**Background**
Homes and small workshops on 120/240 V split-phase service lose electronics to surges from lightning and switching. Electricians need a hard-wired, enclosed surge protective device to mount on the wall beside the main panel. The owner should be able to see its state and restore it after it has worn out.

**Goals**
- Limit surges between both lines, neutral and ground, in every pairing. Line to neutral must stay below 700 V at 3 kA.
- Withstand 10 kA (8/20 µs) repeatedly. Fail safely on a supply that can deliver 10 kA of fault current.
- Show the state of each protective path without the enclosure being opened.
- Let the owner replace a worn protective element by hand, without tools, with a pull of 10 to 50 N throughout its life. It must not go in upside down.
- Leave no live part within a finger's reach while an element is out.
- Have a front cover that opens at least 160°, releases with one finger at under 15 N and stays shut against a 50 N pull at its free edge.

**Constraints**
- Volume: 20,000 a year. Factory cost: at most 60 USD.
- Size: at most 210 mm wide, 310 mm high and 105 mm deep, fittings included. Mass: at most 3.5 kg.
- Mounting: four 5 mm wall screws.
- Conduit: two trade size 1/2 connections underneath, 93 mm apart, with spare side entries for sizes 1/2 and 3/4. The enclosure must bond to metal conduit.
- Supply: a two-pole 30 A breaker, in parallel with the load. Four 10 AWG leads reach at least 400 mm beyond the conduit fitting.
- Environment: indoors, IP20, -25 to 60 °C.
- Standard: UL 1449, Type 2.

**Design reasoning**

**What the brief turns into**

1. **Two kinds of failure.** A worn varistor leaks and heats slowly, so something must open on temperature. A punctured one is a short circuit, so something must open on current. I need both, and the lamp must report either.

2. **Mechanical loads are small.** A 50 N pull at the door's edge, 184 mm from the hinge, becomes 50 × 184/169 = 54 N at the latch. A module's contacts must share a pull of 10 to 50 N.

**Three modules in a star**

3. **Three identical modules: L1-N, L2-N and G-N.** Six would protect each pairing directly but double the costliest contents. With three, L1-L2 and line to ground pass through two modules in series, so they let through about twice the voltage. I accept that for the cost target.

4. **Side by side.** At 32.4 mm pitch the three bays take 97 mm of width. Stacked, they would need 3 × 72 = 216 mm. With about 75 mm of wiring room and 38 mm of fittings that makes 329 mm, over the 310 mm limit.

5. **A 150 V varistor, 34 mm square.** It sits 25 % above the 120 V supply. A higher rating would raise the let-through voltage. It is rated at 20 kA, twice the duty.

**Opening a hot varistor for good**

6. **A soldered leaf.** A beryllium copper leaf, 10 × 0.3 mm, is held on the varistor's electrode by bismuth-tin solder that melts at 138 °C, which is 78 K above the hottest ambient. When it melts, the leaf springs up 5°, or 1.4 to 1.8 mm along its foot.

7. **An insulating slider behind it.** So small an air gap may keep an arc alive. Two springs, estimated at 6 N together, drive a 1.2 mm web through the gap. After 12 mm it covers the electrode's window and reaches 5 mm past it ahead and 2.7 mm behind. Until then its edge rests on the leaf's toe, so no separate trigger is needed. A wing on the slider closes the lamp contact's window too and passes its outer edge by 0.6 mm. A lap of 0.1 mm would be lost in the side play of about 0.3 mm.

8. **A heat-proof tray.** The varistor is potted in a glass-filled polyester frame. The frame's 1.2 mm floor separates the electrode from leaf and slider, except at two raised pads.

9. **The fuse goes in the module.** A 10 kA impulse is about (10 kA)² × 12 µs = 1,200 A²s. The 6 × 32 mm fuse is rated to carry 20 kA, or four times that, and clears a short at 15,000 A²s, so surges pass and shorts do not. A fuse on the base board would leave the owner with a dead socket.

**Lamps that tell the truth**

10. Blue shows supply. Green returns through a spring contact on the electrode, then the solder joint, leaf and fuse, so in the line modules it goes dark if any of these opens. In the ground module a punctured varistor can keep it lit through the ground lead. A third, shorter blade feeds line voltage to every module, including the ground one. The door's 3.6 mm sight holes lie on the lamps' axes. The lamps and their circuit are not in the model yet.

**Changing a module safely**

11. **Clips.** Each phosphor bronze jaw bends (1.21 - 0.3)/2 = 0.45 mm. As a cantilever 11.2 mm long it presses with about 14 N. Three clips with two jaws each, at a friction of 0.3, give 3 × 2 × 14 × 0.3 = 25 N.

12. **Shutter and key.** A spring-loaded shutter slides 3.4 mm across slots 2.4 mm wide, which leaves 1 mm of lap. The module's key reaches full width 15.1 mm behind the module's back, ahead of the 14 mm blades, so the slots are open before the blades arrive. The key is off centre and meets the bay's floor if the module is upside down.

**A steel box that earths itself**

13. **Steel, not plastic.** Steel can bond the conduits directly. A plastic box needs a large mould and bonding jumpers.

14. **1.21 mm sheet, 1.52 mm for the door.** The box, ends and inner panel weigh about 1.55 kg. In 2 mm sheet they would gain 1.55 × (2/1.21 - 1) = 1.0 kg and break the mass limit.

15. **A wrapped body with two ends from one die.** The back and sides are one folded blank. The top and bottom ends share their tooling, which serves the cost target.

16. **A dead front under the door.** This inner panel covers the wiring. Two tabs hold it below and one screw above, so only a tool exposes live parts. Its rails stop the door and its right wall holds the latch.

17. **Door.** It turns 180.5° before it meets a hinge leaf. The acetal latch catches by 2.3 mm and can slide 3.3 mm.

18. **Leads.** They leave by the left nipple, through an insulating bushing, and are held by a P-clip. Their 460 mm of free length lies looped in the box until installation.

**Making, at 20,000 boxes and 60,000 modules**

- Box, door and dead front: blanked, then folded on a brake. This asks for one thickness per part, inner radii near one thickness and relieved corners.
- Ends, bracket and hinge leaves: stamped. The steelwork is spot welded and powder coated, with the earth points and the steel round the two conduit holes masked.
- Bays, base and shells: moulded in flame-retardant polycarbonate, with 0.6° of draft on most walls.
- Inner frames, sliders and shutters: moulded in glass-filled PBT.
- Terminals, leaves and clips: stamped strip, tinned.
- Latch: moulded in acetal. Springs: coiled from stainless wire.
- Hinge pins: cold headed.
- Insulating film and labels: die cut. Circuit boards: etched FR4. Potting: poured epoxy.
- Bought: varistors, fuses, solder preforms, screws, studs, nipples, locknuts, bushing, P-clip, and the M6 post and bolt under the box.

**Assembly**

1. Press the studs into the box. Weld on hinge leaves, bracket and ends, then mask and coat.
2. Fit nipples, locknuts, bushing and post.
3. Lay the bays face down, drop in shutters and springs, and screw on the base, which shuts them in.
4. Solder clips and leads to the loose board. Thread the leads through the base and screw the board in.
5. Lay the insulating film in the box, bolt the base over it, clamp the leads and bond the earth.
6. Hook in the dead front and drive its screw. Fit latch and spring to the door, hang it and press in the pins.
7. For each module, solder the core, with the fusible joint last. Cock the slider in the right shell, lay in the core, weld on the left shell and add the label.
8. Plug in the modules. Test earth continuity and all six lamps.

**Check against the brief**

- Surge limiting in every pairing: provided. 700 V line to neutral: to be tested. L1-L2 and line to ground will be about double.
- 10 kA surges: to be tested. Varistor and fuse are both rated at 20 kA.
- 10 kA fault: to be tested. The fuse is rated to break exactly that.
- State visible with the door shut: not met yet, as the lamps and their circuit still have to be added. The plan also falls short for the ground module, where green can stay lit with a punctured varistor, and for the rest of each path: green does not test the line clip or the ground lead. The lamp board must also sense the line terminal and detect a punctured varistor; how, where the panel joins neutral to ground, has to be worked out, and it will add cost. Any current it sends into the ground lead must be too small to feel, since a break in that lead would put it on the steel box.
- Change by hand, without tools: met, a module stands 19 mm out of its bay and only clips hold it. Upside-down entry blocked: met, the turned 5.4 mm key finds only 1 mm of keyway.
- Pull of 10 to 50 N: to be tested, about 25 N when new. As the solder at the clips' tails relaxes it may fall to about 12 N, close to the lower limit. The clip's web has to be sized to back the jaws without the solder's help.
- No live part within reach: to be tested with a finger probe. The shutter laps each slot by 1 mm.
- Opening of 160°: met, 180.5°.
- Release under 15 N: to be tested. The spring gives an estimated 7 N at full travel.
- 50 N at the door's edge: to be tested. The latch's barbs overlap the sheet by only 0.75 mm. As the nose levers on the heel, they carry about 54 × 59/27 = 118 N, for which barbs and overlap have to be worked out.
- Size: met, 187 × 282 × 92 mm over hinge, fittings, latch and wall feet, against 210 × 310 × 105 mm.
- Mass: met, 3.0 kg against 3.5 kg.
- Wall screws, conduit connections and side entries: met, with four 6 mm holes for the 5 mm screws, two size 1/2 nipples 2 × 46.5 = 93 mm apart, and a 1/2 and a 3/4 knockout in each side. Bonding to the conduit: to be tested. Fittings may fail to bite through powder coat, so the steel round the two conduit holes is left bare; at a knockout the fitter scrapes the coat away, as on any painted box.
- Leads and supply: met, four leads with 460 mm free against 400 mm, in 10 AWG copper, which suits the 30 A breaker.
- IP20, -25 to 60 °C and UL 1449: to be tested. There is no gasket.
- 60 USD: not costed, which must be done before release. Three equal modules, shared end tooling and folded sheet serve it.
- Another weak spot: the lifted leaf clears the slider by less than 0.1 mm at the tightest point, so tripping needs a test. A jammed slider could leave an arc burning: the leaf must lift higher, by a margin to be worked out from play and tolerances. Its length and thickness have to be worked out with the lift, as the present leaf is too short for its thickness to bend 7° and spring back. A leaf sprung higher also pulls harder on its solder, which must be tested for creep at 60 °C. A tripped disconnect cannot be reset, so the module is scrap.

**A slider that may jam, a lamp that may mislead**

Leaf and lamp board are still unchanged in the model that follows. Both hold up release: the leaf for fire, the lamp board because green can vouch for a punctured varistor. So does the bond to the conduit, for shock, until it is tested.

design.py (build123d, millimetres) builds the pieces and their assembly, and ends with product, the parts list, where each made piece names the folder of its shop programs. Its other words: bodies: what moves as one, the first standing still; joins: how the copies of a body hold; joints: a tree, each at 0 in the pose drawn; after: joints that move first; holds_by: the pair that keeps a setting, or hand, or load; stops: copies that meet at the end of a range; followers: pushed along until they touch; springs: their two ends; order: each copy with the way it comes from, and how far; show: about six seconds of the product at work; stands: false if it is held, hung or bolted down; mounted: what a wall, door or bench holds; comes_out: pulls right out; along: threaded on before the wire is fixed; bends: pressed aside as the other moves; limbs: a latch, tab or flap that bends as part of its piece; yearly: how many are made in a year; spec: the ratings, loads, sizes and flows of such a product; turn: leaves its place by turning; tools: tool points with their payload; harnesses: wires and cables with their ends, holds and runs, cut to length. Part 1 of 2:

FILE: design.py
"""Surge protective device, 120/240 V: a steel box with three plug-in varistor modules (L1-N, L2-N, G-N)."""
from math import cos, radians, sin, tan

from build123d import *


# Enclosure: x from its middle, y back from its front, z up from its underside
T, R = 1.21, 1.2  # 18 gauge steel, inner bend radius
BEND = T + R
W, H = 175, 241
DEPTH = 82.5
LAP, STRIP_W, STRIP_H = 16, 168.4, 23.5
TRIM_X, TRIM_Z = 78, 9.5  # tapped holes for a flush trim
M4, COLLAR_H = 4, 1.3
HALF_IN, THREE_QUARTER_IN = 22.2, 28.2  # conduit holes, trade sizes 1/2 and 3/4 (UL 50)
CONDUIT_X, CONDUIT_Y = 46.5, 50
KNOCKOUTS = [(45, THREE_QUARTER_IN), (200, HALF_IN)]  # z, diameter
KNOCKOUT_H = 0.95  # the slug cracks free and hangs on one tie; drawn without the crack
FEET = [(s * x, z) for s in (-1, 1) for x, z in ((68, 34), (45, 206))]  # embossed seats for 5 mm wall screws
FOOT_D, FOOT_H, FOOT_HOLE = 12, 3, 6
EARTH, EARTH_D = (15, 38), 5  # M5 stud for two ring terminals
RING_T, EARTH_NUT_H = 0.8, 4.7
PLAIN_WASHER, PANEL_WASHER, EARTH_WASHER = (9, 4.3, 0.8), (8, 4.3, 0.5), (10, 5.3, 0.6)  # outside, bore, thickness
CLAMP, CLAMP_POST = (-42, 42), 25  # standoff on the leads' straight way from the board to the nipple
CLAMP_BORE, CLAMP_T, CLAMP_W, CLAMP_ARM = 10, 1.25, 10, 12  # P-clip
LEAD_OUTSIDE = 460  # 18 in beyond the nipple
BRACKET_W, BRACKET_CROWN, BRACKET_FOOT = 22, 21, 14  # hat on the back wall, under the dead front's screw
STANDOFF_D, STANDOFF_L = 7.1, 8

# Fittings under the box
LEG = 38
PIPE_D, PIPE_PITCH, PIPE_BORE = 21.3, 1.814, 15.5  # 1/2-14 NPT conduit thread; without its taper
NIPPLE_D, NIPPLE_L, NIPPLE_IN = 23.5, 24, 10
SHOULDER_D, SHOULDER_H = 28, 3  # bears on the box
LOCKNUT_D, LOCKNUT_RING, LOCKNUT_H = 29, 25.5, 3
BUSHING, BUSHING_THREAD = (27, 15, 9.5), 7  # keeps the leads off the nipple's edge
POST_Y, POST_AF, POST_L, POST_HOLE = 30, 13, 34, 6.6

# Dead front
PANEL_Y, RECESS = 18, 21
WALL_X, RAIL_X, RAIL_Z, PANEL_TOP = 76, 84.5, 30, 215.5
TAB_X, TAB_W, TAB_L, PANEL_FOOT = 47.5, 25.4, 5.5, T  # it stands on the floor of the box
TAB_SLOT = (TAB_W + 1, 2)
SCREW_Z, SCREW_HOLE, WINDOW_PLAY = 205.5, 5, 0.5
CATCH_Y, CATCH_Z = (-15.8, -8.8), (45, 77)  # slot in the right wall for the latch

# Door
OPEN = 171
DOOR_T = 1.52  # door and hinge leaves are 16 gauge
DOOR_Y = PANEL_Y - RECESS  # its inner face shuts on the dead front's rails
HINGE_OFF, HINGE_Y, HINGE_Z = 4.9, 14.5, (51.5, H - 51.5)
HINGE_X = -W / 2 - HINGE_OFF
KNUCKLE_L, CURL = 16.5, 270
PIN_D, PIN_L, PIN_HEAD, LEAF_L = 3.1, 32, (5, 0.8), 18
DOOR_BORE, LEAF_BORE = PIN_D + 0.3, PIN_D - 0.06  # the door turns on the pin, the leaf grips its knurl
DOOR_X, DOOR_Z, DOOR_RIM = (HINGE_X - DOOR_BORE / 2, W / 2 + T + 1), (-1, H + 1), 15  # inside
DOOR_EAR, NOTCH_Z, NOTCH_D = 1, (-20, 24), 2.5
SIGHT_D, DRAIN_D, DRAIN_Y = 3.6, 4, 8

# Latch: y from the door's inner face
LATCH_Z, LATCH_W, LATCH_H, LATCH_WALL, LATCH_TRAVEL = 62, 24.5, 14, 1.8, 3.3
LATCH_BACK, LATCH_TOP, LATCH_SEAT, LATCH_TIP = 17.8, (21.5, 71.5), 72.8, WALL_X + 2.3
POCKET_X, POCKET_OUT = (28, 62), 3.8  # finger pocket
LATCH_ROOF, LATCH_PLAY, CATCH_PLAY = 3, 0.25, 0.6  # with room for the powder coat
LATCH_SPRING_Y, DOOR_TAB_W, DOOR_TAB_H = 5.5, 8, 9.5
PIP_D, LATCH_PIP, DOOR_PIP = 3.4, 2.5, 0.9  # the spring is squeezed in between two pips

# Module: y back from the middle of its face
PITCH, MID_X, MID_Z = 32.4, 19.3, 133.6
BAYS = (-PITCH, 0, PITCH)
MOD_W, MOD_H, MOD_R = 24, 64, 4.5
MOD_L = 52
MOD_Y = DOOR_Y + 1
FACE_W, FACE_H, GRIP_Y, GRIP_OUT = 22.4, 61, (1.8, 4.3), 0.5
LABEL_W, LABEL_H, LABEL_T = 18.8, 57.2, 0.2
LAMP_Z, LAMP_D = 19.8, 3.3
WALL, RIB, DRAFT, PLAY = 2, 1.4, 0.6, 0.2
SEAM_W, SEAM_H, RIDGE_W, RIDGE_H = 0.95, 1.2, 0.6, 0.4  # tongue and energy director of the ultrasonic weld
VENT_Y, VENT_Z, VENT_W, VENT_PITCH = (32, 38.5), -10.5, 1.5, 3.5  # three slots that lead gas into the box

# Inside of the module
CU, BRASS = 0.76, 1.21  # strip of the electrodes, half-hard strip of the terminals
MOV, MOV_T, MOV_Y, MOV_Z, PLATE = 34, 3, 28, -11, 31  # varistor and its electrode plates
BED = -BRASS / 2  # face of the inner frame: the terminals lie on it and the slider runs on it
FRAME_T, FRAME_D, POTTING_D, FRAME_GAP = 1.2, 7.6, 7.2, 0.5
PLATE_X = BED - FRAME_T
MOV_X = PLATE_X - CU - MOV_T / 2
LINE, NEUTRAL, SENSE = BLADES = -17.5, 13, 25  # z
BLADE_W, BLADE_L, NECK, STRIP_Y, STRIP_GAP, LANE_W = 8, 14, 0.8, 11, 3.3, 2.4
SENSE_L = 12.6  # the lamp blade enters its clip last, which eases the push
LAP_Y, LAP_X = 47, 7  # the line tab laps on its terminal along x, which takes up the thickness of disc and solder
TAIL_W, TAIL_HOLE, NEUTRAL_TAIL, SENSE_TAIL, STATUS_TAILS = 1.6, 2.2, 14.8, 25.2, (5.3, 8.8)
PCB, LAMP_BOARD_Y = 1.6, 6.2
CARTRIDGE_D, CARTRIDGE_L, CARTRIDGE_CAP, CARTRIDGE_Y, CARTRIDGE_Z = 6.35, 31.8, 6.3, 17, 11.5  # fuse 6x32
CARRIER_Z = (6, 14.6)  # strip between the leaf and the fuse
TRIP_Y = 31  # middle of leaf and slider
FUSE_T, FUSE_R, FUSE_W, FUSE_RISE, FUSE_LIFT = 0.3, 1, 10, 1.4, 5  # disconnect leaf, spring temper; lift in degrees
FUSE_FOOT, FUSE_KNEE, TOE, ALLOY_T = (-12, -7.5), 8.2, 1.8, 0.1
STATUS_Y, STATUS_Z, STATUS_W, STATUS_PAD = 15.9, -13, 2.6, 2  # contact that returns the green lamp to the electrode
STATUS_ROOT, STATUS_RISE, STATUS_SLOPE, STATUS_FREE = 3.7, 1.5, 30, 6  # slope and preload in degrees
PAD_H = FRAME_T - ALLOY_T  # raised pads of the electrode
SLIDER_Z, SLIDER_L, SLIDER_T, SLIDER_TRAVEL = -28, 14.75, 1.2, 12
CUP_Y, CUP_D, CUP_L, CUP_WALL, WING_Y = 9.3, 7.8, 11, 1.2, 13
CUP_LEAD = (0.8, 1.4)  # chamfer that leads the cups past the leaf's toe: across, along
CUP_X = BED + PLAY / 2 + CUP_D / 2
FRONT_RIB, MIDDLE_RIB, REAR_RIB = WING_Y - PLAY - RIB / 2, 22, TRIP_Y + CUP_Y + CUP_D / 2 + PLAY + RIB / 2
KEY_W, KEY_T, KEY_TIP, KEY_RAMP, KEY_TAPER = 5.4, 6, 1, 5.2, 2  # the key opens the shutter before the blades arrive

# Bay: y back from its floor
RIM_H, RIM_PROUD, LUG_W, LUG_H = 69, 1, 3.6, 1.5
FLOOR_Y = MOD_Y + MOD_L
BAY_W, BAY_H, BAY_R, BAY_WALL = MOD_W + 0.6, MOD_H + 0.6, MOD_R + 0.3, 1.7
SKIRT, EAR_Z, EAR_W, SLOT_W, FUNNEL = 5.8, 39, 9, 2.4, 20
KEYWAY, KEY_FUNNEL = ((-1, KEY_W + 2 * PLAY), (-KEY_T / 2 - 0.5, KEY_T / 2 + 0.5)), 30
SHUTTER_X, SHUTTER_H, SHUTTER_T, SHUTTER_SEAT, SHUTTER_TRAVEL = (-7, 10), 63, 1.6, 6.8, 3.4
SHUTTER_LEAD, SHUTTER_PIP = 0.9, 1.8  # chamfer for the key, square peg in the spring
GUIDE_X, GUIDE_Z, OVERTRAVEL = (-5.6, 8.6), 6, 0.5

# Base and main board: x and z from the middle bay
DECK_Y, FILM_T = FLOOR_Y + SKIRT, 0.5
BASE_X, BASE_Z, BASE_D = (-61, 49), (-57, 46.5), DEPTH - T - FILM_T - DECK_Y
BASE_HOLES = [(x, z) for x in (-42, 24) for z in (BASE_Z[0] - 6, BASE_Z[1] + 6)]
BASE_HOLE, PEG_D, PEG_H = 4.4, 2.4, 1.6  # pegs locate the bays by their ears
BOARD_Y, BOARD_X, BOARD_Z = 72, (-58, 46), (-54, 37.5)
BOARD_SCREWS = [(x, z) for x in (-PITCH / 2, PITCH / 2) for z in (-22, 27)]
BOSS_D, BOSS_H, PILOT, CLEAR = 6.4, 9, 2.4, 3.2  # for 2.9 mm tapping screws
LEAD_X, LEAD_Z, LEAD_HOLE = {"N": -50, "L1": -PITCH, "L2": 0, "G": PITCH}, -49, 3.3
CLIP_T, CLIP_R, CLIP_W, CLIP_X = 0.61, 1.3, 8, 2.4
CLIP_WEB, CLIP_WEB_H, CLIP_TAIL, CLIP_TAIL_Z = 6.2, 3, 2.8, 2.2
CLIP_HOLE, CLIP_HOLE_X = 2, 2.15  # the tails lie at the outer sides of their holes, which centres the clip
JAW, JAW_R, JAW_SLIT = [(CLIP_X, 0), (CLIP_X, -5.5), (0.2, -11.5), (1.65, -13.7)], 2, (0.8, 4)  # slit: width, where it starts

# Coil springs: outer diameter, wire, fitted length
LATCH_SPRING = (5, 0.5, LATCH_SEAT - POCKET_X[1] - DOOR_T)
SLIDER_SPRING = (5, 0.4, SLIDER_Z + CUP_L - CUP_WALL + MOD_H / 2 - WALL)
SHUTTER_SPRING = (3.4, 0.3, BAY_W / 2 - SHUTTER_SEAT)

CUT = Mode.SUBTRACT
SIDES = (-1, 1)
UP = (Align.CENTER, Align.CENTER, Align.MIN)


def span(size, middle=0):
    return middle - size / 2, middle + size / 2


def rect(u, v, r=0):
    return [(u[0], v[0], r), (u[1], v[0], r), (u[1], v[1], r), (u[0], v[1], r)]


def bent(path, t=T, r=R):
    """Section of a strip that is bent along this middle line."""
    points = [Vector(p) for p in path]
    ways = [(b - a).normalized() for a, b in zip(points, points[1:])]
    left, right = [], []
    for p, a, b in zip(points, ways[:1] + ways, ways + ways[-1:]):
        out = Vector(0, 0, 1).cross(a + b) * (t / 2 / (1 + a.dot(b)))
        radii = (0, 0) if a is b else (r, r + t) if a.cross(b).Z > 0 else (r + t, r)
        left.append(((p + out).X, (p + out).Y, radii[0]))
        right.append(((p - out).X, (p - out).Y, radii[1]))
    return right + left[::-1]


def plane(axis, at):
    """Sketch plane square to an axis. X: (y, z); Y: (x, z); Z: (x, y)."""
    return {"X": Plane.YZ.offset(at), "Y": Plane.XZ.offset(-at), "Z": Plane.XY.offset(at)}[axis]


def pad(axis, reach, corners, draft=0, mode=Mode.ADD):
    """Sketches corners (u, v, radius) and extrudes them from one level on the axis to another."""
    start, end = (plane(axis, at) for at in reach)
    with BuildSketch(start) as sketch:
        Polygon(*[c[:2] for c in corners], align=None)
        for u, v, *r in corners:
            if any(r):
                fillet(sketch.vertices().sort_by_distance((u, v))[0], r[0])
    way = end.origin - start.origin
    solid = Solid.extrude(sketch.sketch.face(), way)
    if draft:
        flanks = solid.faces().filter_by(start, reverse=True)
        solid = solid.draft(flanks, Plane(start.origin, z_dir=way), draft)
    add(solid, mode=mode)
    return solid


def rounds(axis, reach, places, d, draft=0, mode=Mode.ADD):
    """Round bosses or holes, from one level on the axis to another."""
    start, end = (plane(axis, at) for at in reach)
    way = end.origin - start.origin
    with BuildSketch(*[Plane(start.from_local_coords(p), z_dir=way) for p in places]) as sketch:
        Circle(d / 2)
    extrude(sketch.sketch, way.length, taper=draft, mode=mode)


def knuckle(at, bore, start):
    """Hinge knuckle that is curled clockwise from the direction start."""
    with BuildSketch(Plane(at, x_dir=start, z_dir=Vector(start).cross(Vector(0, 0, 1)))) as sketch:
        with Locations((bore / 2, 0)):
            Rectangle(DOOR_T, KNUCKLE_L, align=Align.MIN)
    revolve(sketch.sketch, Axis(at, (0, 0, -1)), CURL)


# ---- Enclosure

BOX_PATH = [(s * (W - T) / 2, y) for s, y in ((-1, 0), (-1, DEPTH - T / 2), (1, DEPTH - T / 2), (1, 0))]
STUD_HOLES = [(MID_X + x, MID_Z + z) for x, z in BASE_HOLES]


def make_box():
    back = DEPTH - T
    with BuildPart() as box:
        pad("Z", (BEND, H - BEND), bent(BOX_PATH))
        for y, mode in ((DEPTH, Mode.ADD), (back, CUT)):
            rounds("Y", (y, y + FOOT_H), FEET, FOOT_D + 2 * FOOT_H, 45, mode)
        rounds("Y", (back, DEPTH + FOOT_H), FEET, FOOT_HOLE, mode=CUT)
        rounds("Y", (back, DEPTH), STUD_HOLES, M4, mode=CUT)
        rounds("Y", (back, DEPTH), [EARTH], EARTH_D, mode=CUT)
        rounds("Y", (back, DEPTH), [CLAMP], STANDOFF_D, mode=CUT)
        for s in SIDES:
            for z, d in KNOCKOUTS:
                for x, mode in ((W / 2, Mode.ADD), (W / 2 - T, CUT)):
                    rounds("X", (s * x, s * (x + KNOCKOUT_H)), [(CONDUIT_Y, z)], d, mode=mode)
    return box.part


END_ACROSS = [(s * (W + T) / 2, z) for s, z in ((-1, LAP), (-1, T / 2), (1, T / 2), (1, LAP))]
END_ALONG = [(T / 2, STRIP_H), (T / 2, T / 2), (DEPTH + T / 2, T / 2), (DEPTH + T / 2, LAP)]


def make_top_end():
    with BuildPart() as end:
        pad("Y", (BEND, DEPTH - R), bent(END_ACROSS))
        pad("X", span(STRIP_W), bent(END_ALONG))
        for d, mode in ((M4 + T, Mode.ADD), (M4, CUT)):  # tapped collars
            rounds("Y", (0, T + COLLAR_H), [(s * TRIM_X, TRIM_Z) for s in SIDES], d, mode=mode)
    return end.part


def make_bottom_end():
    blank = make_top_end()
    with BuildPart() as end:
        add(blank)
        rounds("Z", (0, T), [(s * CONDUIT_X, CONDUIT_Y) for s in SIDES], HALF_IN, mode=CUT)
        rounds("Z", (0, T), [(0, POST_Y)], POST_HOLE, mode=CUT)
        with BuildSketch():
            with Locations([(s * TAB_X, PANEL_Y + T / 2) for s in SIDES]):
                RectangleRounded(*TAB_SLOT, T / 2)
        extrude(amount=T, mode=CUT)
    return end.part


CROWN_Y = PANEL_Y + STANDOFF_L
BRACKET_SIDE = [(BRACKET_CROWN / 2 + x, y + T / 2) for x, y in ((0, CROWN_Y), (0, DEPTH - 2 * T), (BRACKET_FOOT, DEPTH - 2 * T))]
BRACKET_PATH = [(-x, y) for x, y in BRACKET_SIDE[::-1]] + BRACKET_SIDE


def make_bracket():
    with BuildPart() as bracket:
        pad("Z", span(BRACKET_W), bent(BRACKET_PATH))
        rounds("Y", (CROWN_Y, CROWN_Y + T), [(0, 0)], STANDOFF_D, mode=CUT)
    return bracket.part


PANEL_SIDE = [(WALL_X + T / 2, T / 2), (WALL_X + T / 2, T / 2 - RECESS), (RAIL_X, T / 2 - RECESS)]
PANEL_ACROSS = [(-x, y) for x, y in PANEL_SIDE[::-1]] + PANEL_SIDE
PANEL_UPWARD = [(T / 2, PANEL_FOOT), (T / 2, PANEL_TOP - T / 2), (-RECESS, PANEL_TOP - T / 2)]


def window():
    """Opening for the three bays, notched for their corner lugs."""
    edge, rim = RIM_H / 2 + WINDOW_PLAY, (PITCH - PLAY) / 2
    lug, tongue, end = edge + LUG_H, rim - LUG_W - WINDOW_PLAY, PITCH + rim + WINDOW_PLAY
    steps = ((-tongue, lug), (-tongue, edge), (tongue, edge), (tongue, lug))
    side = [(-end, lug), *[(bay + x, z) for bay in BAYS for x, z in steps], (end, lug)]
    return [(MID_X - s * x, MID_Z + s * z) for s in SIDES for x, z in side]


def make_dead_front():
    with BuildPart() as panel:
        pad("Z", (RAIL_Z, PANEL_TOP - BEND), bent(PANEL_ACROSS))
        pad("X", span(2 * (WALL_X - R)), bent(PANEL_UPWARD))
        for s in SIDES:
            pad("Y", (0, T), rect(span(TAB_W, s * TAB_X), span(2 * TAB_L, PANEL_FOOT), 1))
        pad("Y", (0, T), window(), mode=CUT)
        pad("X", (WALL_X, WALL_X + T), rect(CATCH_Y, CATCH_Z, T / 2), mode=CUT)
        rounds("Y", (0, T), [(0, SCREW_Z)], SCREW_HOLE, mode=CUT)
    return panel.part


SKIN = DOOR_T / 2
DOOR_ACROSS, DOOR_UPWARD = ([(a - SKIN, DOOR_RIM), (a - SKIN, -SKIN), (b + SKIN, -SKIN), (b + SKIN, DOOR_RIM)]
                            for a, b in (DOOR_X, DOOR_Z))
DOOR_TAB = [(POCKET_X[1] + 2 * BEND, -SKIN), (POCKET_X[1] + SKIN, -SKIN), (POCKET_X[1] + SKIN, DOOR_TAB_H)]
SIGHT_HOLES = [(MID_X + bay, MID_Z + s * LAMP_Z) for bay in BAYS for s in SIDES]
LATCH_HOLE = (POCKET_X[0] - LATCH_TRAVEL, POCKET_X[1]), span(LATCH_W + 2 * LATCH_PLAY, LATCH_Z)
TAB_RELIEF = (POCKET_X[1], POCKET_X[1] + R + 2 * DOOR_T), span(DOOR_TAB_W + 4, LATCH_Z)


def make_door():
    (x0, x1), (z0, z1) = DOOR_X, DOOR_Z
    with BuildPart() as door:
        pad("Z", (z0 + R, z1 - R), bent(DOOR_ACROSS, DOOR_T))
        pad("X", (x0 + R, x1 - R), bent([p[::-1] for p in DOOR_UPWARD], DOOR_T))
        gap = R - DOOR_EAR  # ears on the rims close the corners
        for x in ((x0 - DOOR_T, x0), (x1, x1 + DOOR_T)):
            pad("Y", (R, DOOR_RIM), rect(x, (z0 + gap, z1 - gap)))
        for z in ((z0 - DOOR_T, z0), (z1, z1 + DOOR_T)):
            pad("Y", (R, DOOR_RIM), rect((x0 + gap, x1 - gap), z))
        for z in HINGE_Z:
            pad("X", (x0 - DOOR_T, x0), rect(span(2 * NOTCH_D, DOOR_RIM), [z + n for n in NOTCH_Z], 1), mode=CUT)
            pad("X", (x0 - DOOR_T, x0), rect((R, HINGE_Y - DOOR_Y), (z, z + KNUCKLE_L)))
            knuckle((HINGE_X, HINGE_Y - DOOR_Y, z), DOOR_BORE, (-1, 0, 0))
        pad("Y", (-DOOR_T, 0), rect(*LATCH_HOLE), mode=CUT)
        pad("Y", (-DOOR_T, 0), rect(*TAB_RELIEF), mode=CUT)
        pad("Z", span(DOOR_TAB_W, LATCH_Z), bent(DOOR_TAB, DOOR_T))  # seat of the latch spring
        for x, mode in ((POCKET_X[1] + DOOR_T, Mode.ADD), (POCKET_X[1], CUT)):
            rounds("X", (x, x + DOOR_PIP), [(LATCH_SPRING_Y, LATCH_Z)], PIP_D, mode=mode)
        rounds("Y", (-DOOR_T, 0), SIGHT_HOLES, SIGHT_D, mode=CUT)
        rounds("Z", (z0 - DOOR_T, z0), [((x0 + x1) / 2, DRAIN_Y)], DRAIN_D, mode=CUT)
    return door.part


LEAF_PATH = [(HINGE_OFF - SKIN, LEAF_L), (HINGE_OFF - SKIN, -LEAF_BORE / 2 - SKIN), (0, -LEAF_BORE / 2 - SKIN)]


def make_hinge_leaf():
    with BuildPart() as leaf:
        pad("Z", (0, KNUCKLE_L), bent(LEAF_PATH, DOOR_T))
        knuckle((0, 0, 0), LEAF_BORE, (0, -1, 0))
    return leaf.part


def make_hinge_pin():
    with BuildPart() as pin:
        rounds("Z", (0, -PIN_L), [(0, 0)], PIN_D)
        chamfer(pin.edges().sort_by(Axis.Z)[0], 0.3)
        Cylinder(PIN_HEAD[0] / 2, PIN_HEAD[1], align=UP)
    return pin.part


def finger_pocket():
    return rect((POCKET_X[0] + WALL, POCKET_X[1] - WALL), span(LATCH_W - 2 * WALL), 1)


def make_latch():
    (p0, p1), (t0, t1), w = POCKET_X, LATCH_TOP, LATCH_WALL
    catch, roof, sole, outside = RECESS + CATCH_Y[0] + CATCH_PLAY, LATCH_H - LATCH_ROOF, LATCH_PLAY, -DOOR_T - LATCH_PLAY
    # Round the pocket, the spring room, the ramped nose, the heel and the shelf that covers the door's hole
    section = [(p0, -POCKET_OUT), (p1, -POCKET_OUT), (p1, roof, 0.8), (t1 - 0.8, roof), (LATCH_SEAT, roof - 2),
               (LATCH_SEAT, sole), (LATCH_SEAT + w, sole), (LATCH_SEAT + w, catch), (LATCH_TIP, catch),
               (LATCH_TIP, catch + 0.8), (t1, LATCH_H, 1), (t0, LATCH_H, 1), (LATCH_BACK, sole),
               (LATCH_BACK + w, sole), (t0 + 1.4, roof, 0.8), (p0, roof, 0.8),
               (p0, w, 0.5), (p0 - LATCH_TRAVEL - 1, w), (p0 - LATCH_TRAVEL - 1, sole), (p0, sole)]
    with BuildPart() as latch:
        pad("Z", (0, LATCH_W / 2), section, DRAFT)
        side = LATCH_W / 2
        pad("Y", (0, LATCH_H), [(LATCH_TIP, side - 2), (LATCH_TIP, side), (LATCH_TIP - 3, side)], mode=CUT)
        runner = [(sole, side), (sole, side + 1.5), (w, side + 1.5), (3, side)]
        barb = [(outside, side), (outside, side + 1), (outside - 0.5, side + 1), (0.2 - POCKET_OUT, side)]
        pad("X", (p0 + 1, p1 - 5), runner)  # the door's sheet runs between runner and barb
        pad("X", span(10, (p0 + p1) / 2), barb)
        mirror(about=Plane.XY)
        pad("Y", (-POCKET_OUT, roof), finger_pocket(), 1, CUT)
        rounds("X", (LATCH_SEAT + 1, LATCH_SEAT - LATCH_PIP), [(LATCH_SPRING_Y, 0)], PIP_D)
    return latch.part


# ---- Module

def case(side, w, h, y, r, mode=Mode.ADD):
    """Half of a round-cornered case, drafted from the seam."""
    half = pad("X", (0, side * w / 2), rect(y, span(h)), DRAFT, Mode.PRIVATE)
    flank = half.faces().sort_by(Axis.X)[-1 if side > 0 else 0]
    add(half.fillet(r, flank.edges().filter_by(Axis.Y)), mode=mode)


def hull(side):
    """Outside of a shell half: face, grip rim and body."""
    case(side, FACE_W, FACE_H, (0, GRIP_Y[1]), MOD_R - 1)
    case(side, MOD_W + 2 * GRIP_OUT, MOD_H + 2 * GRIP_OUT, GRIP_Y, MOD_R + GRIP_OUT)
    case(side, MOD_W, MOD_H, (GRIP_Y[0], MOD_L), MOD_R)


SEAM_SIDE = [(y, z / 2 - WALL + SEAM_W / 2) for y, z in (
    (WALL - SEAM_W / 2, FACE_H), (LAMP_BOARD_Y - 0.15 - SEAM_W / 2, FACE_H),
    (LAMP_BOARD_Y - 0.15 - SEAM_W / 2, MOD_H), (MOD_L - WALL + SEAM_W / 2, MOD_H))]
SEAM = [(SEAM_SIDE[-1][0], LINE - 1), *[(y, -z) for y, z in SEAM_SIDE[::-1]], *SEAM_SIDE, (SEAM_SIDE[-1][0], LINE + 1)]
TRAY = (MOV_Y - MOV / 2 - FRAME_GAP, LAP_Y + FRAME_GAP), span(MOV + 2 * FRAME_GAP, MOV_Z)  # inside of the inner frame


def grown(sides, by):
    return [(low - by, high + by) for low, high in sides]


def shell(side):
    """What both halves share: walls, board groove and the ribs that clamp the terminals."""
    inner, height = side * (MOD_W / 2 - WALL), MOD_H - 2 * WALL
    hull(side)
    case(side, FACE_W - 2 * WALL, FACE_H - 2 * WALL, (WALL, STRIP_Y), MOD_R - 1 - WALL, CUT)
    case(side, MOD_W - 2 * WALL, height, (LAMP_BOARD_Y - 0.15, MOD_L - WALL), MOD_R - WALL, CUT)
    pad("X", (inner, inner - side * 1.5), rect(span(RIB, LAMP_BOARD_Y + PCB + PLAY + RIB / 2), span(48)), DRAFT)
    low, high = span(height + 1)
    for y, z in ((FRONT_RIB, low), (MIDDLE_RIB, CARRIER_Z[0]), (REAR_RIB, low)):
        pad("X", (inner, side * BRASS / 2 - PLAY / 2 * (side < 0)), rect(span(RIB, y), (z, high)), DRAFT)


def ports(to):
    """Lamp ports and blade slots; they run out through the seam as far as x = to."""
    rounds("Y", (-1, WALL + 1), [(0, s * LAMP_Z) for s in SIDES], LAMP_D, mode=CUT)
    for z in BLADES:
        pad("X", (-(BRASS + PLAY) / 2, to), rect((MOD_L - WALL - 1, MOD_L), span(BLADE_W - 2 * NECK + PLAY, z)), mode=CUT)


def make_left_shell():
    """Its tongue runs all round the seam and carries the ridge that melts into the floor of the other half's groove."""
    crest, seat, top = SEAM_H + RIDGE_H, (STRIP_Y, LAP_Y), TRAY[1][1] + FRAME_T + 0.3
    with BuildPart() as half:
        shell(-1)
        pad("X", (0, BED - FRAME_D - PLAY / 2), rect(seat, (WALL - MOD_H / 2, top)), 1, CUT)  # inner frame
        pad("X", (0, BED - CARTRIDGE_D - PLAY / 2), rect(seat, (0, CARTRIDGE_Z + CARTRIDGE_D / 2 + PLAY)), 1, CUT)  # fuse
        pad("X", (0, SEAM_H), bent(SEAM, SEAM_W, 0))
        pad("X", (SEAM_H, crest), bent(SEAM, RIDGE_W, 0.2), 30)
        for s in SIDES:
            pad("X", (0, crest), rect((0, WALL), span(LAMP_D, s * LAMP_Z)), mode=CUT)
        ports(crest)
    return half.part


def make_right_shell():
    inner, stop, end = MOD_W / 2 - WALL, SLIDER_Z + CUP_L + SLIDER_TRAVEL, MOD_L + BLADE_L + SHUTTER_LEAD + PLAY
    floor, gap, tip = WALL - MOD_H / 2, SLIDER_SPRING[0] + 2 * PLAY, end + KEY_RAMP
    with BuildPart() as half:
        shell(1)
        for s in SIDES:
            y, across = TRIP_Y + s * CUP_Y, span(CUP_D + 1.4, TRIP_Y + s * CUP_Y)
            pad("X", (inner, CUP_X + CUP_D / 2 + PLAY), rect(span(RIB, y), (SLIDER_Z - 1, stop + 1)), DRAFT)  # slider rail
            pad("X", (inner, CUP_X - 1), rect(span(CUP_D, y + s * 0.7), (stop, stop + RIB)), DRAFT)  # slider stop
            pad("X", (inner, CUP_X - 1.5), rect(across, (floor - 0.5, SLIDER_Z - 0.5)), DRAFT)  # spring cradle
            pad("X", (0, CUP_X + gap / 2), rect(span(gap, y), (floor, SLIDER_Z)), DRAFT, CUT)
            pad("X", (inner, SEAM_H), rect((REAR_RIB, MOD_L - 1), span(RIB, s * (KEY_T - RIB) / 2)), DRAFT)  # gusset behind the key
        for y in (FRONT_RIB, REAR_RIB):  # these guide the slider and hold the frame
            pad("X", (inner, BED), rect(span(RIB, y), (floor + 1, STATUS_ROOT)), DRAFT)
        pad("X", (inner, BED + FUSE_T), rect(span(RIB, FRONT_RIB), (0, STATUS_TAILS[1])), DRAFT)  # holds the status contact's root
        pad("X", (0, KEY_W), rect((MOD_L - 1, tip), span(KEY_T)), DRAFT)  # key
        pad("Z", span(KEY_T), [(KEY_W, end), (KEY_W, tip), (KEY_TIP, tip)], mode=CUT)
        for s in SIDES:
            taper = [(end - KEY_RAMP, KEY_TAPER), (tip, KEY_TAPER), (tip, -KEY_TAPER)]  # it finds its way in from a tilted start
            pad("X", (0, KEY_W), [(y, s * (KEY_T / 2 + z)) for y, z in taper], -DRAFT, CUT)
        pad("X", (0, KEY_W - WALL), rect((MOD_L + WALL, end), span(KEY_T - 2 * WALL)), 1, CUT)
        pad("X", (0, SEAM_H), [c[:2] for c in bent(SEAM, SEAM_W + PLAY / 2)], mode=CUT)  # groove for the tongue
        for n in (-1, 0, 1):
            pad("X", (inner, MOD_W / 2), rect(VENT_Y, span(VENT_W, VENT_Z + n * VENT_PITCH), 0.5), DRAFT, CUT)
        ports((BRASS + PLAY) / 2)
    return half.part


MAIN_PAD = span(FUSE_W, TRIP_Y), FUSE_FOOT


def make_inner_frame():
    """Heat-proof tray for the varistor. Its floor walls the electrode off from the leaf, but for two windows."""
    with BuildPart() as frame:
        pad("X", (BED - FRAME_D, BED), rect(*grown(TRAY, FRAME_T), 1 + FRAME_T), DRAFT)
        pad("X", (PLATE_X, BED - FRAME_D), rect(*TRAY, 1), -DRAFT, CUT)
        pad("X", (BED, PLATE_X), rect(*grown(MAIN_PAD, PAD_H + PLAY), 0.5 + PAD_H), mode=CUT)
        rounds("X", (BED, PLATE_X), [(STATUS_Y, STATUS_Z)], STATUS_PAD + 2 * (PAD_H + PLAY), mode=CUT)
        pad("X", (BED, PLATE_X), rect(span(1, LAP_Y - CU / 2), span(BLADE_W + PLAY, LINE)), mode=CUT)
        for s, y in zip(SIDES, (FRONT_RIB, REAR_RIB)):  # lugs astride the shell's ribs
            pad("X", (BED, BED + RIB), rect(span(FRAME_T, y + s * (RIB + FRAME_T) / 2), span(4, -7)), DRAFT)
    return frame.part


def make_potting():
    contents = [make_line_electrode(), Pos(MOV_X, MOV_Y, MOV_Z) * make_varistor()]
    with BuildPart() as resin:
        pad("X", (PLATE_X, BED - POTTING_D), rect(*TRAY, 1), -DRAFT)
        pad("X", (PLATE_X, PLATE_X - CU), PLATE_OUTLINE, mode=CUT)
        add(contents, mode=CUT)
    return resin.part


def make_label():
    with BuildPart() as label:
        with BuildSketch():
            RectangleRounded(LABEL_W, LABEL_H, 1.2)
            with GridLocations(0, 2 * LAMP_Z, 1, 2):
                Circle(LAMP_D / 2, mode=CUT)
        extrude(amount=LABEL_T)
    return label.part


BLADE_ROOT, TAIL_TIP = MOD_L - WALL - 0.1, LAMP_BOARD_Y - 1


def blade(z, length=BLADE_L):
    """Outline (y, z) of a plug blade, necked where the shell's back wall holds it."""
    outside, half = MOD_L + 0.1, BLADE_W / 2
    edge = [(BLADE_ROOT, half, 0), (BLADE_ROOT, half - NECK, 0), (outside, half - NECK, 0), (outside, half, 0), (MOD_L + length, half, 1.5)]
    return [(y, z - v, r) for y, v, r in edge] + [(y, z + v, r) for y, v, r in edge[::-1]]


# Two narrow lanes lead to the lamp board, well below the top wall
SENSE_LANE = span(LANE_W, SENSE_TAIL + (TAIL_W - LANE_W) / 2)
NEUTRAL_LANE = [z - LANE_W - STRIP_GAP for z in SENSE_LANE]


def lamp_outline():
    (low, high), tail, shoulder = SENSE_LANE, SENSE_TAIL - TAIL_W / 2, BLADE_ROOT - LANE_W
    return [(TAIL_TIP, tail), (STRIP_Y, tail), (STRIP_Y, low), (shoulder, low, 1), (shoulder, SENSE - BLADE_W / 2, 1),
            *blade(SENSE, SENSE_L), (REAR_RIB - RIB, SENSE + BLADE_W / 2), (MOV_Y, high), (TAIL_TIP, high)]


def neutral_outline():
    (low, high), tail, cap = NEUTRAL_LANE, span(TAIL_W, NEUTRAL_TAIL), CARTRIDGE_Y + CARTRIDGE_L - CARTRIDGE_CAP
    return [(TAIL_TIP, tail[0]), (STRIP_Y + LANE_W, tail[0], 1), (STRIP_Y + LANE_W, low, 1), (cap, low, 1),
            (cap, NEUTRAL - BLADE_W / 2, 1), *blade(NEUTRAL), (cap + 4, NEUTRAL + BLADE_W / 2, 1), (cap + 1.5, high, 1),
            (STRIP_Y, high, 1), (STRIP_Y, tail[1], 1), (TAIL_TIP, tail[1])]


PLATE_OUTLINE = rect(span(PLATE, MOV_Y), span(PLATE, MOV_Z), 3)
CARRIER = [(TRIP_Y - FUSE_W / 2 - 2, CARRIER_Z[0], 1), *[(TRIP_Y + FUSE_W / 2, z, 1) for z in CARRIER_Z],
           (CARTRIDGE_Y, CARRIER_Z[1], 1), (CARTRIDGE_Y, CARTRIDGE_Z - 2, 1)]
TAB_PATH = [(MOV_X - (MOV_T + CU) / 2, MOV_Y), (MOV_X - (MOV_T + CU) / 2, LAP_Y - CU / 2), (LAP_X, LAP_Y - CU / 2)]
LINE_PATH = [(0, BLADE_ROOT), (0, LAP_Y + BRASS / 2), (LAP_X, LAP_Y + BRASS / 2)]
FUSE_PATH = [(BED + FUSE_T / 2 + x, z) for x, z in (
    (BRASS, CARRIER_Z[1]), (BRASS, FUSE_KNEE + FUSE_RISE), (BRASS + FUSE_RISE, FUSE_KNEE),
    (BRASS + FUSE_RISE, FUSE_FOOT[1] + BRASS + FUSE_RISE), (0, FUSE_FOOT[1]), (0, FUSE_FOOT[0]), (TOE, FUSE_FOOT[0] - TOE))]


def make_line_terminal():
    with BuildPart() as part:
        pad("Z", span(BLADE_W, LINE), bent(LINE_PATH, BRASS))
        pad("X", span(BRASS), blade(LINE))
    return part.part


def make_neutral_terminal():
    with BuildPart() as part:
        pad("X", span(BRASS), neutral_outline())
    return part.part


def make_lamp_terminal():
    with BuildPart() as part:
        pad("X", span(BRASS), lamp_outline())
    return part.part


def make_leaf_carrier():
    with BuildPart() as part:
        pad("X", span(BRASS), CARRIER)
    return part.part


def make_line_electrode():
    with BuildPart() as part:
        pad("X", span(CU, TAB_PATH[0][0]), PLATE_OUTLINE)
        pad("Z", span(BLADE_W, LINE), bent(TAB_PATH, CU, CU))
    return part.part


def make_electrode():
    """Only its two raised pads are bare: one for the leaf, one for the status contact."""
    with BuildPart() as part:
        pad("X", (PLATE_X - CU, PLATE_X), PLATE_OUTLINE)
        for x, mode in ((PLATE_X, Mode.ADD), (PLATE_X - CU, CUT)):
            pad("X", (x + PAD_H, x), rect(*MAIN_PAD, 0.5), -45, mode)
            rounds("X", (x, x + PAD_H), [(STATUS_Y, STATUS_Z)], STATUS_PAD + 2 * PAD_H, 45, mode)
    return part.part


def make_disconnect_leaf():
    """Its foot is held down on the electrode by bismuth-tin solder that melts at 138 C."""
    with BuildPart() as leaf:
        pad("Y", span(FUSE_W), bent(FUSE_PATH, FUSE_T, FUSE_R))
    return leaf.part


STATUS_RUN = 1 / tan(radians(STATUS_SLOPE))
STATUS_DIP = ALLOY_T + (FUSE_R + FUSE_T / 2) * (1 / cos(radians(STATUS_SLOPE)) - 1)
STATUS_PATH = [(BED + FUSE_T / 2 + x, z) for x, z in (
    (0, STATUS_TAILS[0] - TAIL_W / 2), (0, STATUS_ROOT), (STATUS_RISE, STATUS_ROOT - STATUS_RISE * STATUS_RUN),
    (STATUS_RISE, STATUS_Z + (STATUS_RISE + STATUS_DIP) * STATUS_RUN), (-STATUS_DIP, STATUS_Z),
    (TOE, STATUS_Z - (TOE + STATUS_DIP) * STATUS_RUN))]


def status_root():
    """Outline (y, z) of the flat root with its two tails, from one edge of the arm round to the other."""
    (a, b), (c, d), board = *[span(TAIL_W, z) for z in STATUS_TAILS], LAMP_BOARD_Y + PCB
    return [(STATUS_Y + STATUS_W / 2, a), (FRONT_RIB, d), (TAIL_TIP, d), (TAIL_TIP, c), (board, c), (board, b),
            (TAIL_TIP, b), (TAIL_TIP, a), (STATUS_Y - STATUS_W / 2, a)]


def make_status_contact():
    """Presses on the electrode with 1.5 of preload, until the slider's wing runs in between."""
    with BuildPart() as contact:
        pad("X", (BED, BED + FUSE_T), status_root())
        pad("Y", span(STATUS_W, STATUS_Y), bent(STATUS_PATH, FUSE_T, FUSE_R))
    return contact.part


def make_arc_slider():
    """Tripped, its web covers the window under the leaf and its wing the one under the status contact."""
    cups, web = [(0, s * CUP_Y) for s in SIDES], (-CUP_D / 2, SLIDER_T - CUP_D / 2)
    gap, (across, along) = CUP_Y - CUP_D / 2, CUP_LEAD
    lead = [(gap, CUP_L - along), (gap + across, CUP_L)]
    with BuildPart() as slider:
        for _, y in cups:
            pad("Z", (0, CUP_L), [(u, v, 3 * (u > 0)) for u, v, _ in rect(span(CUP_D), span(CUP_D, y))], DRAFT)
        pad("X", span(CUP_D), lead + [(-y, z) for y, z in lead[::-1]], mode=CUT)
        pad("Z", (0, SLIDER_L), rect(web, span(2 * CUP_Y + CUP_D)), DRAFT)
        pad("Z", (0, CUP_L), rect(web, (WING_Y - TRIP_Y, 0)), DRAFT)
        rounds("Z", (0, CUP_L - CUP_WALL), cups, CUP_D - 2 * CUP_WALL, DRAFT, CUT)
    return slider.part


LAMP_BOARD = (MOD_H - 2 * WALL - 0.6, MOD_W - 2 * WALL - 0.6, MOD_R - WALL)


def make_lamp_board():
    with BuildPart() as board:
        with BuildSketch():
            RectangleRounded(*LAMP_BOARD)
            with Locations([(z, 0) for z in (*STATUS_TAILS, NEUTRAL_TAIL, SENSE_TAIL)]):
                Circle(TAIL_HOLE / 2, mode=CUT)
        extrude(amount=PCB)
    return board.part


# ---- Socket

def blade_slots(y, x=0, draft=0):
    """Ways for the three blades; a negative draft funnels them in."""
    for z in BLADES:
        pad("Y", y, rect(span(SLOT_W, x), span(BLADE_W + 1, z)), draft, CUT)


BAY_FRONT = PANEL_Y - RIM_PROUD - FLOOR_Y


def bay_vent(mode):
    """Notch in the side wall, beside the module's vent slots."""
    pad("Y", (SKIRT, VENT_Y[0] - MOD_L - 1), rect((BAY_W / 2 - 0.4, PITCH / 2), span(3 * VENT_PITCH + 1, VENT_Z)), DRAFT, mode)


def make_bay():
    inside = rect(span(BAY_W), span(BAY_H), BAY_R)
    with BuildPart() as bay:
        outside = rect(span(BAY_W + 2 * BAY_WALL + 0.8), span(RIM_H - PLAY), BAY_R + BAY_WALL + 0.4)
        pad("Y", (BAY_FRONT, SKIRT), outside, DRAFT)
        with BuildSketch(plane("Y", BAY_FRONT)):  # rim with four lugs
            Rectangle(PITCH - PLAY, RIM_H)
            with GridLocations(PITCH - PLAY - LUG_W, 0, 2, 1):
                Rectangle(LUG_W, RIM_H + 2 * LUG_H)
        extrude(amount=-WALL)
        web = [(BAY_FRONT + WALL, RIM_H / 2), (SKIRT, RIM_H / 2 + 0.4)]
        pad("X", span(EAR_W), web + [(y, -z) for y, z in web[::-1]])
        with BuildSketch(plane("Y", SKIRT)):  # screw ears
            SlotCenterToCenter(2 * EAR_Z, EAR_W, rotation=90)
            with GridLocations(0, 2 * EAR_Z, 1, 2):
                Circle(CLEAR / 2, mode=CUT)
        extrude(amount=WALL)
        mouth = -BAY_FRONT * sin(radians(DRAFT))
        pad("Y", (BAY_FRONT, 0), rect(span(BAY_W + 2 * mouth), span(BAY_H + 2 * mouth), BAY_R + mouth), DRAFT, CUT)
        pad("Y", (SKIRT, WALL), inside, DRAFT, CUT)
        blade_slots((WALL, 0), draft=-FUNNEL)
        pad("Y", (WALL, 0), rect(*KEYWAY), -KEY_FUNNEL, CUT)
        bay_vent(CUT)
        for s in SIDES:  # shutter guides and spring seat
            pad("Y", (WALL, SKIRT - 1), rect((GUIDE_X[0] + OVERTRAVEL, GUIDE_X[1] - SHUTTER_TRAVEL), span(RIB, s * GUIDE_Z)), DRAFT)
            pad("Y", (WALL, SKIRT - 1), rect((SHUTTER_X[1] + OVERTRAVEL + PLAY, BAY_W / 2 + 1), span(RIB, s * 2.6)), DRAFT)
    return bay.part


SHUTTER_D = SKIRT - WALL - 0.3


def make_shutter():
    with BuildPart() as shutter:
        pad("Y", (0, SHUTTER_T), rect(SHUTTER_X, span(SHUTTER_H), 2))
        for z in (-26, -10, (NEUTRAL + SENSE) / 2):  # runners
            pad("Y", (SHUTTER_T, SHUTTER_D), rect(SHUTTER_X, span(RIB, z)), 1)
        pad("Y", (SHUTTER_T, SHUTTER_D), rect((KEY_W, SHUTTER_SEAT), span(6)), DRAFT)
        pad("Y", (0, SHUTTER_D), rect((SHUTTER_SEAT, SHUTTER_X[1]), span(SHUTTER_SPRING[0] + 2 * PLAY)), mode=CUT)
        pad("Y", span(SHUTTER_PIP, SHUTTER_D / 2), rect((SHUTTER_SEAT - 1, SHUTTER_X[1]), span(SHUTTER_PIP)))
        blade_slots((0, SHUTTER_T))
        left = KEYWAY[0][0]  # it bears on the key with the chamfered side of this hole
        pad("Z", KEYWAY[1], [(left, 0), (KEY_W + SHUTTER_LEAD, 0), (KEY_W, SHUTTER_LEAD), (KEY_W, SHUTTER_T), (left, SHUTTER_T)], mode=CUT)
        for s in SIDES:
            pad("Y", (0, SHUTTER_T), rect(GUIDE_X, span(RIB + 2 * PLAY, s * GUIDE_Z)), mode=CUT)
    return shutter.part


def make_base():
    ears = [(bay, s * EAR_Z) for bay in BAYS for s in SIDES]
    (x0, x1), (z0, z1), board = BASE_X, BASE_Z, BOARD_Y - DECK_Y
    with BuildPart() as base:
        pad("Y", (BASE_D, 0), rect(BASE_X, BASE_Z, 4), DRAFT)
        fillet(base.edges().group_by(Axis.Y)[0], WALL)
        for x, z in BASE_HOLES:
            pad("Y", (BASE_D, BASE_D - WALL), rect(span(12, x), span(15, z), 1.4), 1)
        pad("Y", (BASE_D, WALL), rect((x0 + WALL, x1 - WALL), (z0 + WALL, z1 - WALL), 2), DRAFT, CUT)
        fillet(base.edges(Select.LAST).group_by(Axis.Y)[0], WALL / 4)
        rounds("Y", (BASE_D - WALL, BASE_D), BASE_HOLES, BASE_HOLE, mode=CUT)
        off = (EAR_W + PEG_D + PLAY / 2) / 2 * sin(radians(45))
        rounds("Y", (0, -PEG_H), [(bay + u * off, s * (EAR_Z + off)) for bay in BAYS for s in SIDES for u in SIDES], PEG_D, 1)
        rounds("Y", (WALL, BOSS_H), ears, BOSS_D, DRAFT)
        rounds("Y", (WALL, board), BOARD_SCREWS, BOSS_D, DRAFT)
        rounds("Y", (0, BOSS_H), ears, PILOT, DRAFT, CUT)
        rounds("Y", (board, 0), BOARD_SCREWS, PILOT, DRAFT, CUT)
        rounds("Y", (0, WALL), [(x, LEAD_Z) for x in LEAD_X.values()], 5.6, mode=CUT)
        for bay in BAYS:
            blade_slots((WALL, 0), bay, -FUNNEL)
            pad("Y", (WALL, board - PLAY), rect(span(12, bay), span(RIB, (NEUTRAL + SENSE) / 2)), DRAFT)  # barrier
            well = [bay + x for x in KEYWAY[0]], KEYWAY[1]  # a blind well walls the key way off from clips and board
            pad("Y", (WALL, board - PLAY), rect(*grown(well, RIB + 0.3), 1), DRAFT)
            pad("Y", (0, board - RIB), rect(*grown(well, 0.3)), DRAFT, CUT)
    return base.part


FILM = rect(BASE_X, (BASE_Z[0] - 13, BASE_Z[1] + 13), 4)


def make_insulator():
    with BuildPart() as film:
        pad("Z", (0, FILM_T), FILM)
        rounds("Z", (0, FILM_T), BASE_HOLES, SCREW_HOLE, mode=CUT)
    return film.part


def clip_holes(bay, z):
    return [(bay + s * CLIP_HOLE_X, z + u * CLIP_TAIL_Z) for s, u in ((-1, -1), (-1, 1), (1, 1), (1, -1))]


def make_main_board():
    with BuildPart() as board:
        pad("Z", (0, PCB), rect(BOARD_X, BOARD_Z, 2))
        rounds("Z", (0, PCB), [at for bay in BAYS for z in BLADES for at in clip_holes(bay, z)], CLIP_HOLE, mode=CUT)
        rounds("Z", (0, PCB), [(x, LEAD_Z) for x in LEAD_X.values()], LEAD_HOLE, mode=CUT)
        rounds("Z", (0, PCB), BOARD_SCREWS, CLEAR, mode=CUT)
    return board.part


CLIP_PATH = [(-CLIP_X, -CLIP_W / 2), (-CLIP_X, CLIP_WEB), (CLIP_X, CLIP_WEB), (CLIP_X, -CLIP_W / 2)]


def make_socket_clip():
    """Its jaws stand 0.3 apart and close on a blade of 1.21, with two fingers each."""
    with BuildPart() as clip:
        pad("Z", span(CLIP_W), bent(JAW, CLIP_T, JAW_R))
        pad("X", (0, 2 * CLIP_X), rect((JAW[-1][1] - 1, -JAW_SLIT[1]), span(JAW_SLIT[0]), 0.3), mode=CUT)
        for s in SIDES:
            pad("Y", (0, CLIP_TAIL), rect(span(CLIP_T, CLIP_X), span(TAIL_W, s * CLIP_TAIL_Z)))
        mirror(about=Plane.YZ)
        pad("Y", (0, -CLIP_WEB_H), bent(CLIP_PATH, CLIP_T, CLIP_R))
    return clip.part


# ---- Springs and standard parts

def ring(outer, bore, length):
    with BuildPart() as part:
        Cylinder(outer / 2, length, align=UP)
        Hole(bore / 2)
    return part.part


def coil(outer, wire, length):
    return ring(outer, outer - 2 * wire, length)


def make_latch_spring():
    return coil(*LATCH_SPRING)


def make_slider_spring():
    return coil(*SLIDER_SPRING)


def make_shutter_spring():
    return coil(*SHUTTER_SPRING)


def make_varistor():
    with BuildPart() as disc:
        pad("X", span(MOV_T), rect(span(MOV), span(MOV), 4))
    return disc.part


def make_surge_fuse():
    with BuildPart() as fuse:
        rounds("Y", (0, CARTRIDGE_L), [(0, 0)], CARTRIDGE_D - 0.5)
        for y in (0, CARTRIDGE_L - CARTRIDGE_CAP):
            rounds("Y", (y, y + CARTRIDGE_CAP), [(0, 0)], CARTRIDGE_D)
    return fuse.part


def make_fusible_alloy():
    with BuildPart() as alloy:
        pad("X", (0, ALLOY_T), rect(span(FUSE_W), FUSE_FOOT))
    return alloy.part


def make_nipple():
    with BuildPart() as nipple:
        rounds("Z", (-LEG, NIPPLE_IN), [(0, 0)], PIPE_D)
        chamfer(nipple.edges().filter_by(GeomType.CIRCLE), 0.7)
        rounds("Z", (-NIPPLE_L, 0), [(0, 0)], NIPPLE_D)
        rounds("Z", (-SHOULDER_H, 0), [(0, 0)], SHOULDER_D)
        with BuildSketch(Plane.XZ):  # the turns of thread that stand out of the locknut
            with Locations([(PIPE_D / 2, n * PIPE_PITCH - LEG) for n in range(1, 6)]):
                Polygon((0, -0.7), (0, 0.7), (-1.2, 0), align=None)
        revolve(axis=Axis.Z, mode=CUT)
        Hole(PIPE_BORE / 2)
    return nipple.part


def make_locknut():
    with BuildPart() as nut:
        with BuildSketch():
            Circle(LOCKNUT_RING / 2)
            with PolarLocations(0, 3):
                Rectangle(LOCKNUT_D, 6.5)
            Circle(LOCKNUT_D / 2, mode=Mode.INTERSECT)
            Circle(PIPE_D / 2, mode=CUT)
        extrude(amount=LOCKNUT_H)
    return nut.part


def make_bushing():
    with BuildPart() as bushing:
        add(ring(*BUSHING))
        fillet(bushing.edges().group_by(Axis.Z)[-1], 1.5)
        rounds("Z", (0, BUSHING_THREAD), [(0, 0)], PIPE_D, mode=CUT)
    return bushing.part


def make_lead_clamp():
    # Drawn shut, its two tabs as one
    sole = CLAMP_BORE / 2 + CLAMP_T
    with BuildPart() as clamp:
        rounds("Z", span(CLAMP_W), [(0, 0)], 2 * sole)
        pad("Z", span(CLAMP_W), rect((0, CLAMP_ARM + CLAMP_W / 2), (sole - 2 * CLAMP_T, sole)))
        rounds("Z", span(CLAMP_W), [(0, 0)], CLAMP_BORE, mode=CUT)
        rounds("Y", (0, sole), [(CLAMP_ARM, 0)], 4.2, mode=CUT)
    return clamp.part


def hexagon(flats, length, bore=0, shank=None):
    with BuildPart() as part:
        Cylinder(flats * 0.58, length, align=UP)
        chamfer(part.edges().filter_by(GeomType.CIRCLE), flats * 0.07)
        with BuildSketch():
            RegularPolygon(flats / 2, 6, major_radius=False)
        extrude(amount=length, mode=Mode.INTERSECT)
        if bore:
            Hole(bore / 2)
        if shank:
            rounds("Z", (0, -shank[1]), [(0, 0)], shank[0])
    return part.part


def pan_screw(d, length, head, height):
    with BuildPart() as screw:
        Cylinder(head / 2, height, align=UP)
        fillet(screw.edges().sort_by(Axis.Z)[-1], height * 0.55)
        rounds("Z", (0, -length), [(0, 0)], d)
        with BuildSketch(Plane.XY.offset(height)):
            Rectangle(d, d / 4)
            Rectangle(d / 4, d)
        extrude(amount=-height * 0.6, mode=CUT)
    return screw.part


# ---- Places

BOX = Pos(0, 0, LEG)
FORWARD, BACKWARD, DOWN = Rot(90, 0, 0), Rot(-90, 0, 0), Rot(0, 180, 0)

DOOR = BOX * Pos(HINGE_X, HINGE_Y) * Rot(0, 0, -OPEN) * Pos(-HINGE_X, DOOR_Y - HINGE_Y)
SOCKET = BOX * Pos(MID_X, 0, MID_Z)
MODULES = [SOCKET * Pos(x, MOD_Y) for x in BAYS]
FLOORS = [SOCKET * Pos(x, FLOOR_Y) for x in BAYS]
CONDUITS = [BOX * Pos(s * CONDUIT_X, CONDUIT_Y) for s in SIDES]
EARTH_AT, *STUDS_AT = [BOX * Pos(x, DEPTH, z) * FORWARD for x, z in (EARTH, *STUD_HOLES)]
CLAMP_POST_AT = BOX * Pos(CLAMP[0], DEPTH, CLAMP[1]) * FORWARD
CLAMP_AT = BOX * Pos(CLAMP[0] + CLAMP_ARM, DEPTH - CLAMP_POST - CLAMP_T - CLAMP_BORE / 2, CLAMP[1]) * DOWN
WASHERS_AT = [s * Pos(0, 0, T + FILM_T + WALL) for s in STUDS_AT] + [CLAMP_POST_AT * Pos(0, 0, CLAMP_POST + 2 * CLAMP_T)]
SCREW_AT = BOX * Pos(0, PANEL_Y, SCREW_Z) * FORWARD
RINGS = [T + EARTH_WASHER[2] + n * (RING_T + EARTH_NUT_H) for n in (0, 1)]  # the green lead has the lower nut to itself
LATCH_SPRING_AT = DOOR * Pos(POCKET_X[1] + DOOR_T, LATCH_SPRING_Y, LATCH_Z) * Rot(0, 90, 0)
SLIDER_SPRINGS_AT = [m * Pos(CUP_X, TRIP_Y + s * CUP_Y, WALL - MOD_H / 2) for m in MODULES for s in SIDES]
SHUTTER_SPRINGS_AT = [f * Pos(SHUTTER_SEAT, (WALL + SKIRT) / 2) * Rot(0, 90, 0) for f in FLOORS]
BOARD_SCREWS_AT = [SOCKET * Pos(x, BOARD_Y + PCB, z) for x, z in BOARD_SCREWS]
BAY_SCREWS_AT = [f * Pos(0, SKIRT - WALL, s * EAR_Z) for f in FLOORS for s in SIDES]
CLIPS_AT = [SOCKET * Pos(x, BOARD_Y, z) * Rot(0, 180 * (z != SENSE), 0) for x in BAYS for z in BLADES]


def copies(piece, places, offset=Location()):
    return [place * offset * piece for place in places]


if __name__ == "__main__":
    assembly = Compound(children=[
        BOX * make_box(),  # Box-1
        BOX * make_bottom_end(),  # Bottom end-1
        BOX * Pos(0, 0, H) * DOWN * make_top_end(),  # Top end-1
        BOX * Pos(0, 0, SCREW_Z) * make_bracket(),  # Bracket-1
        SCREW_AT * Pos(0, 0, -T - STANDOFF_L) * ring(STANDOFF_D, M4, STANDOFF_L),  # Standoff-1
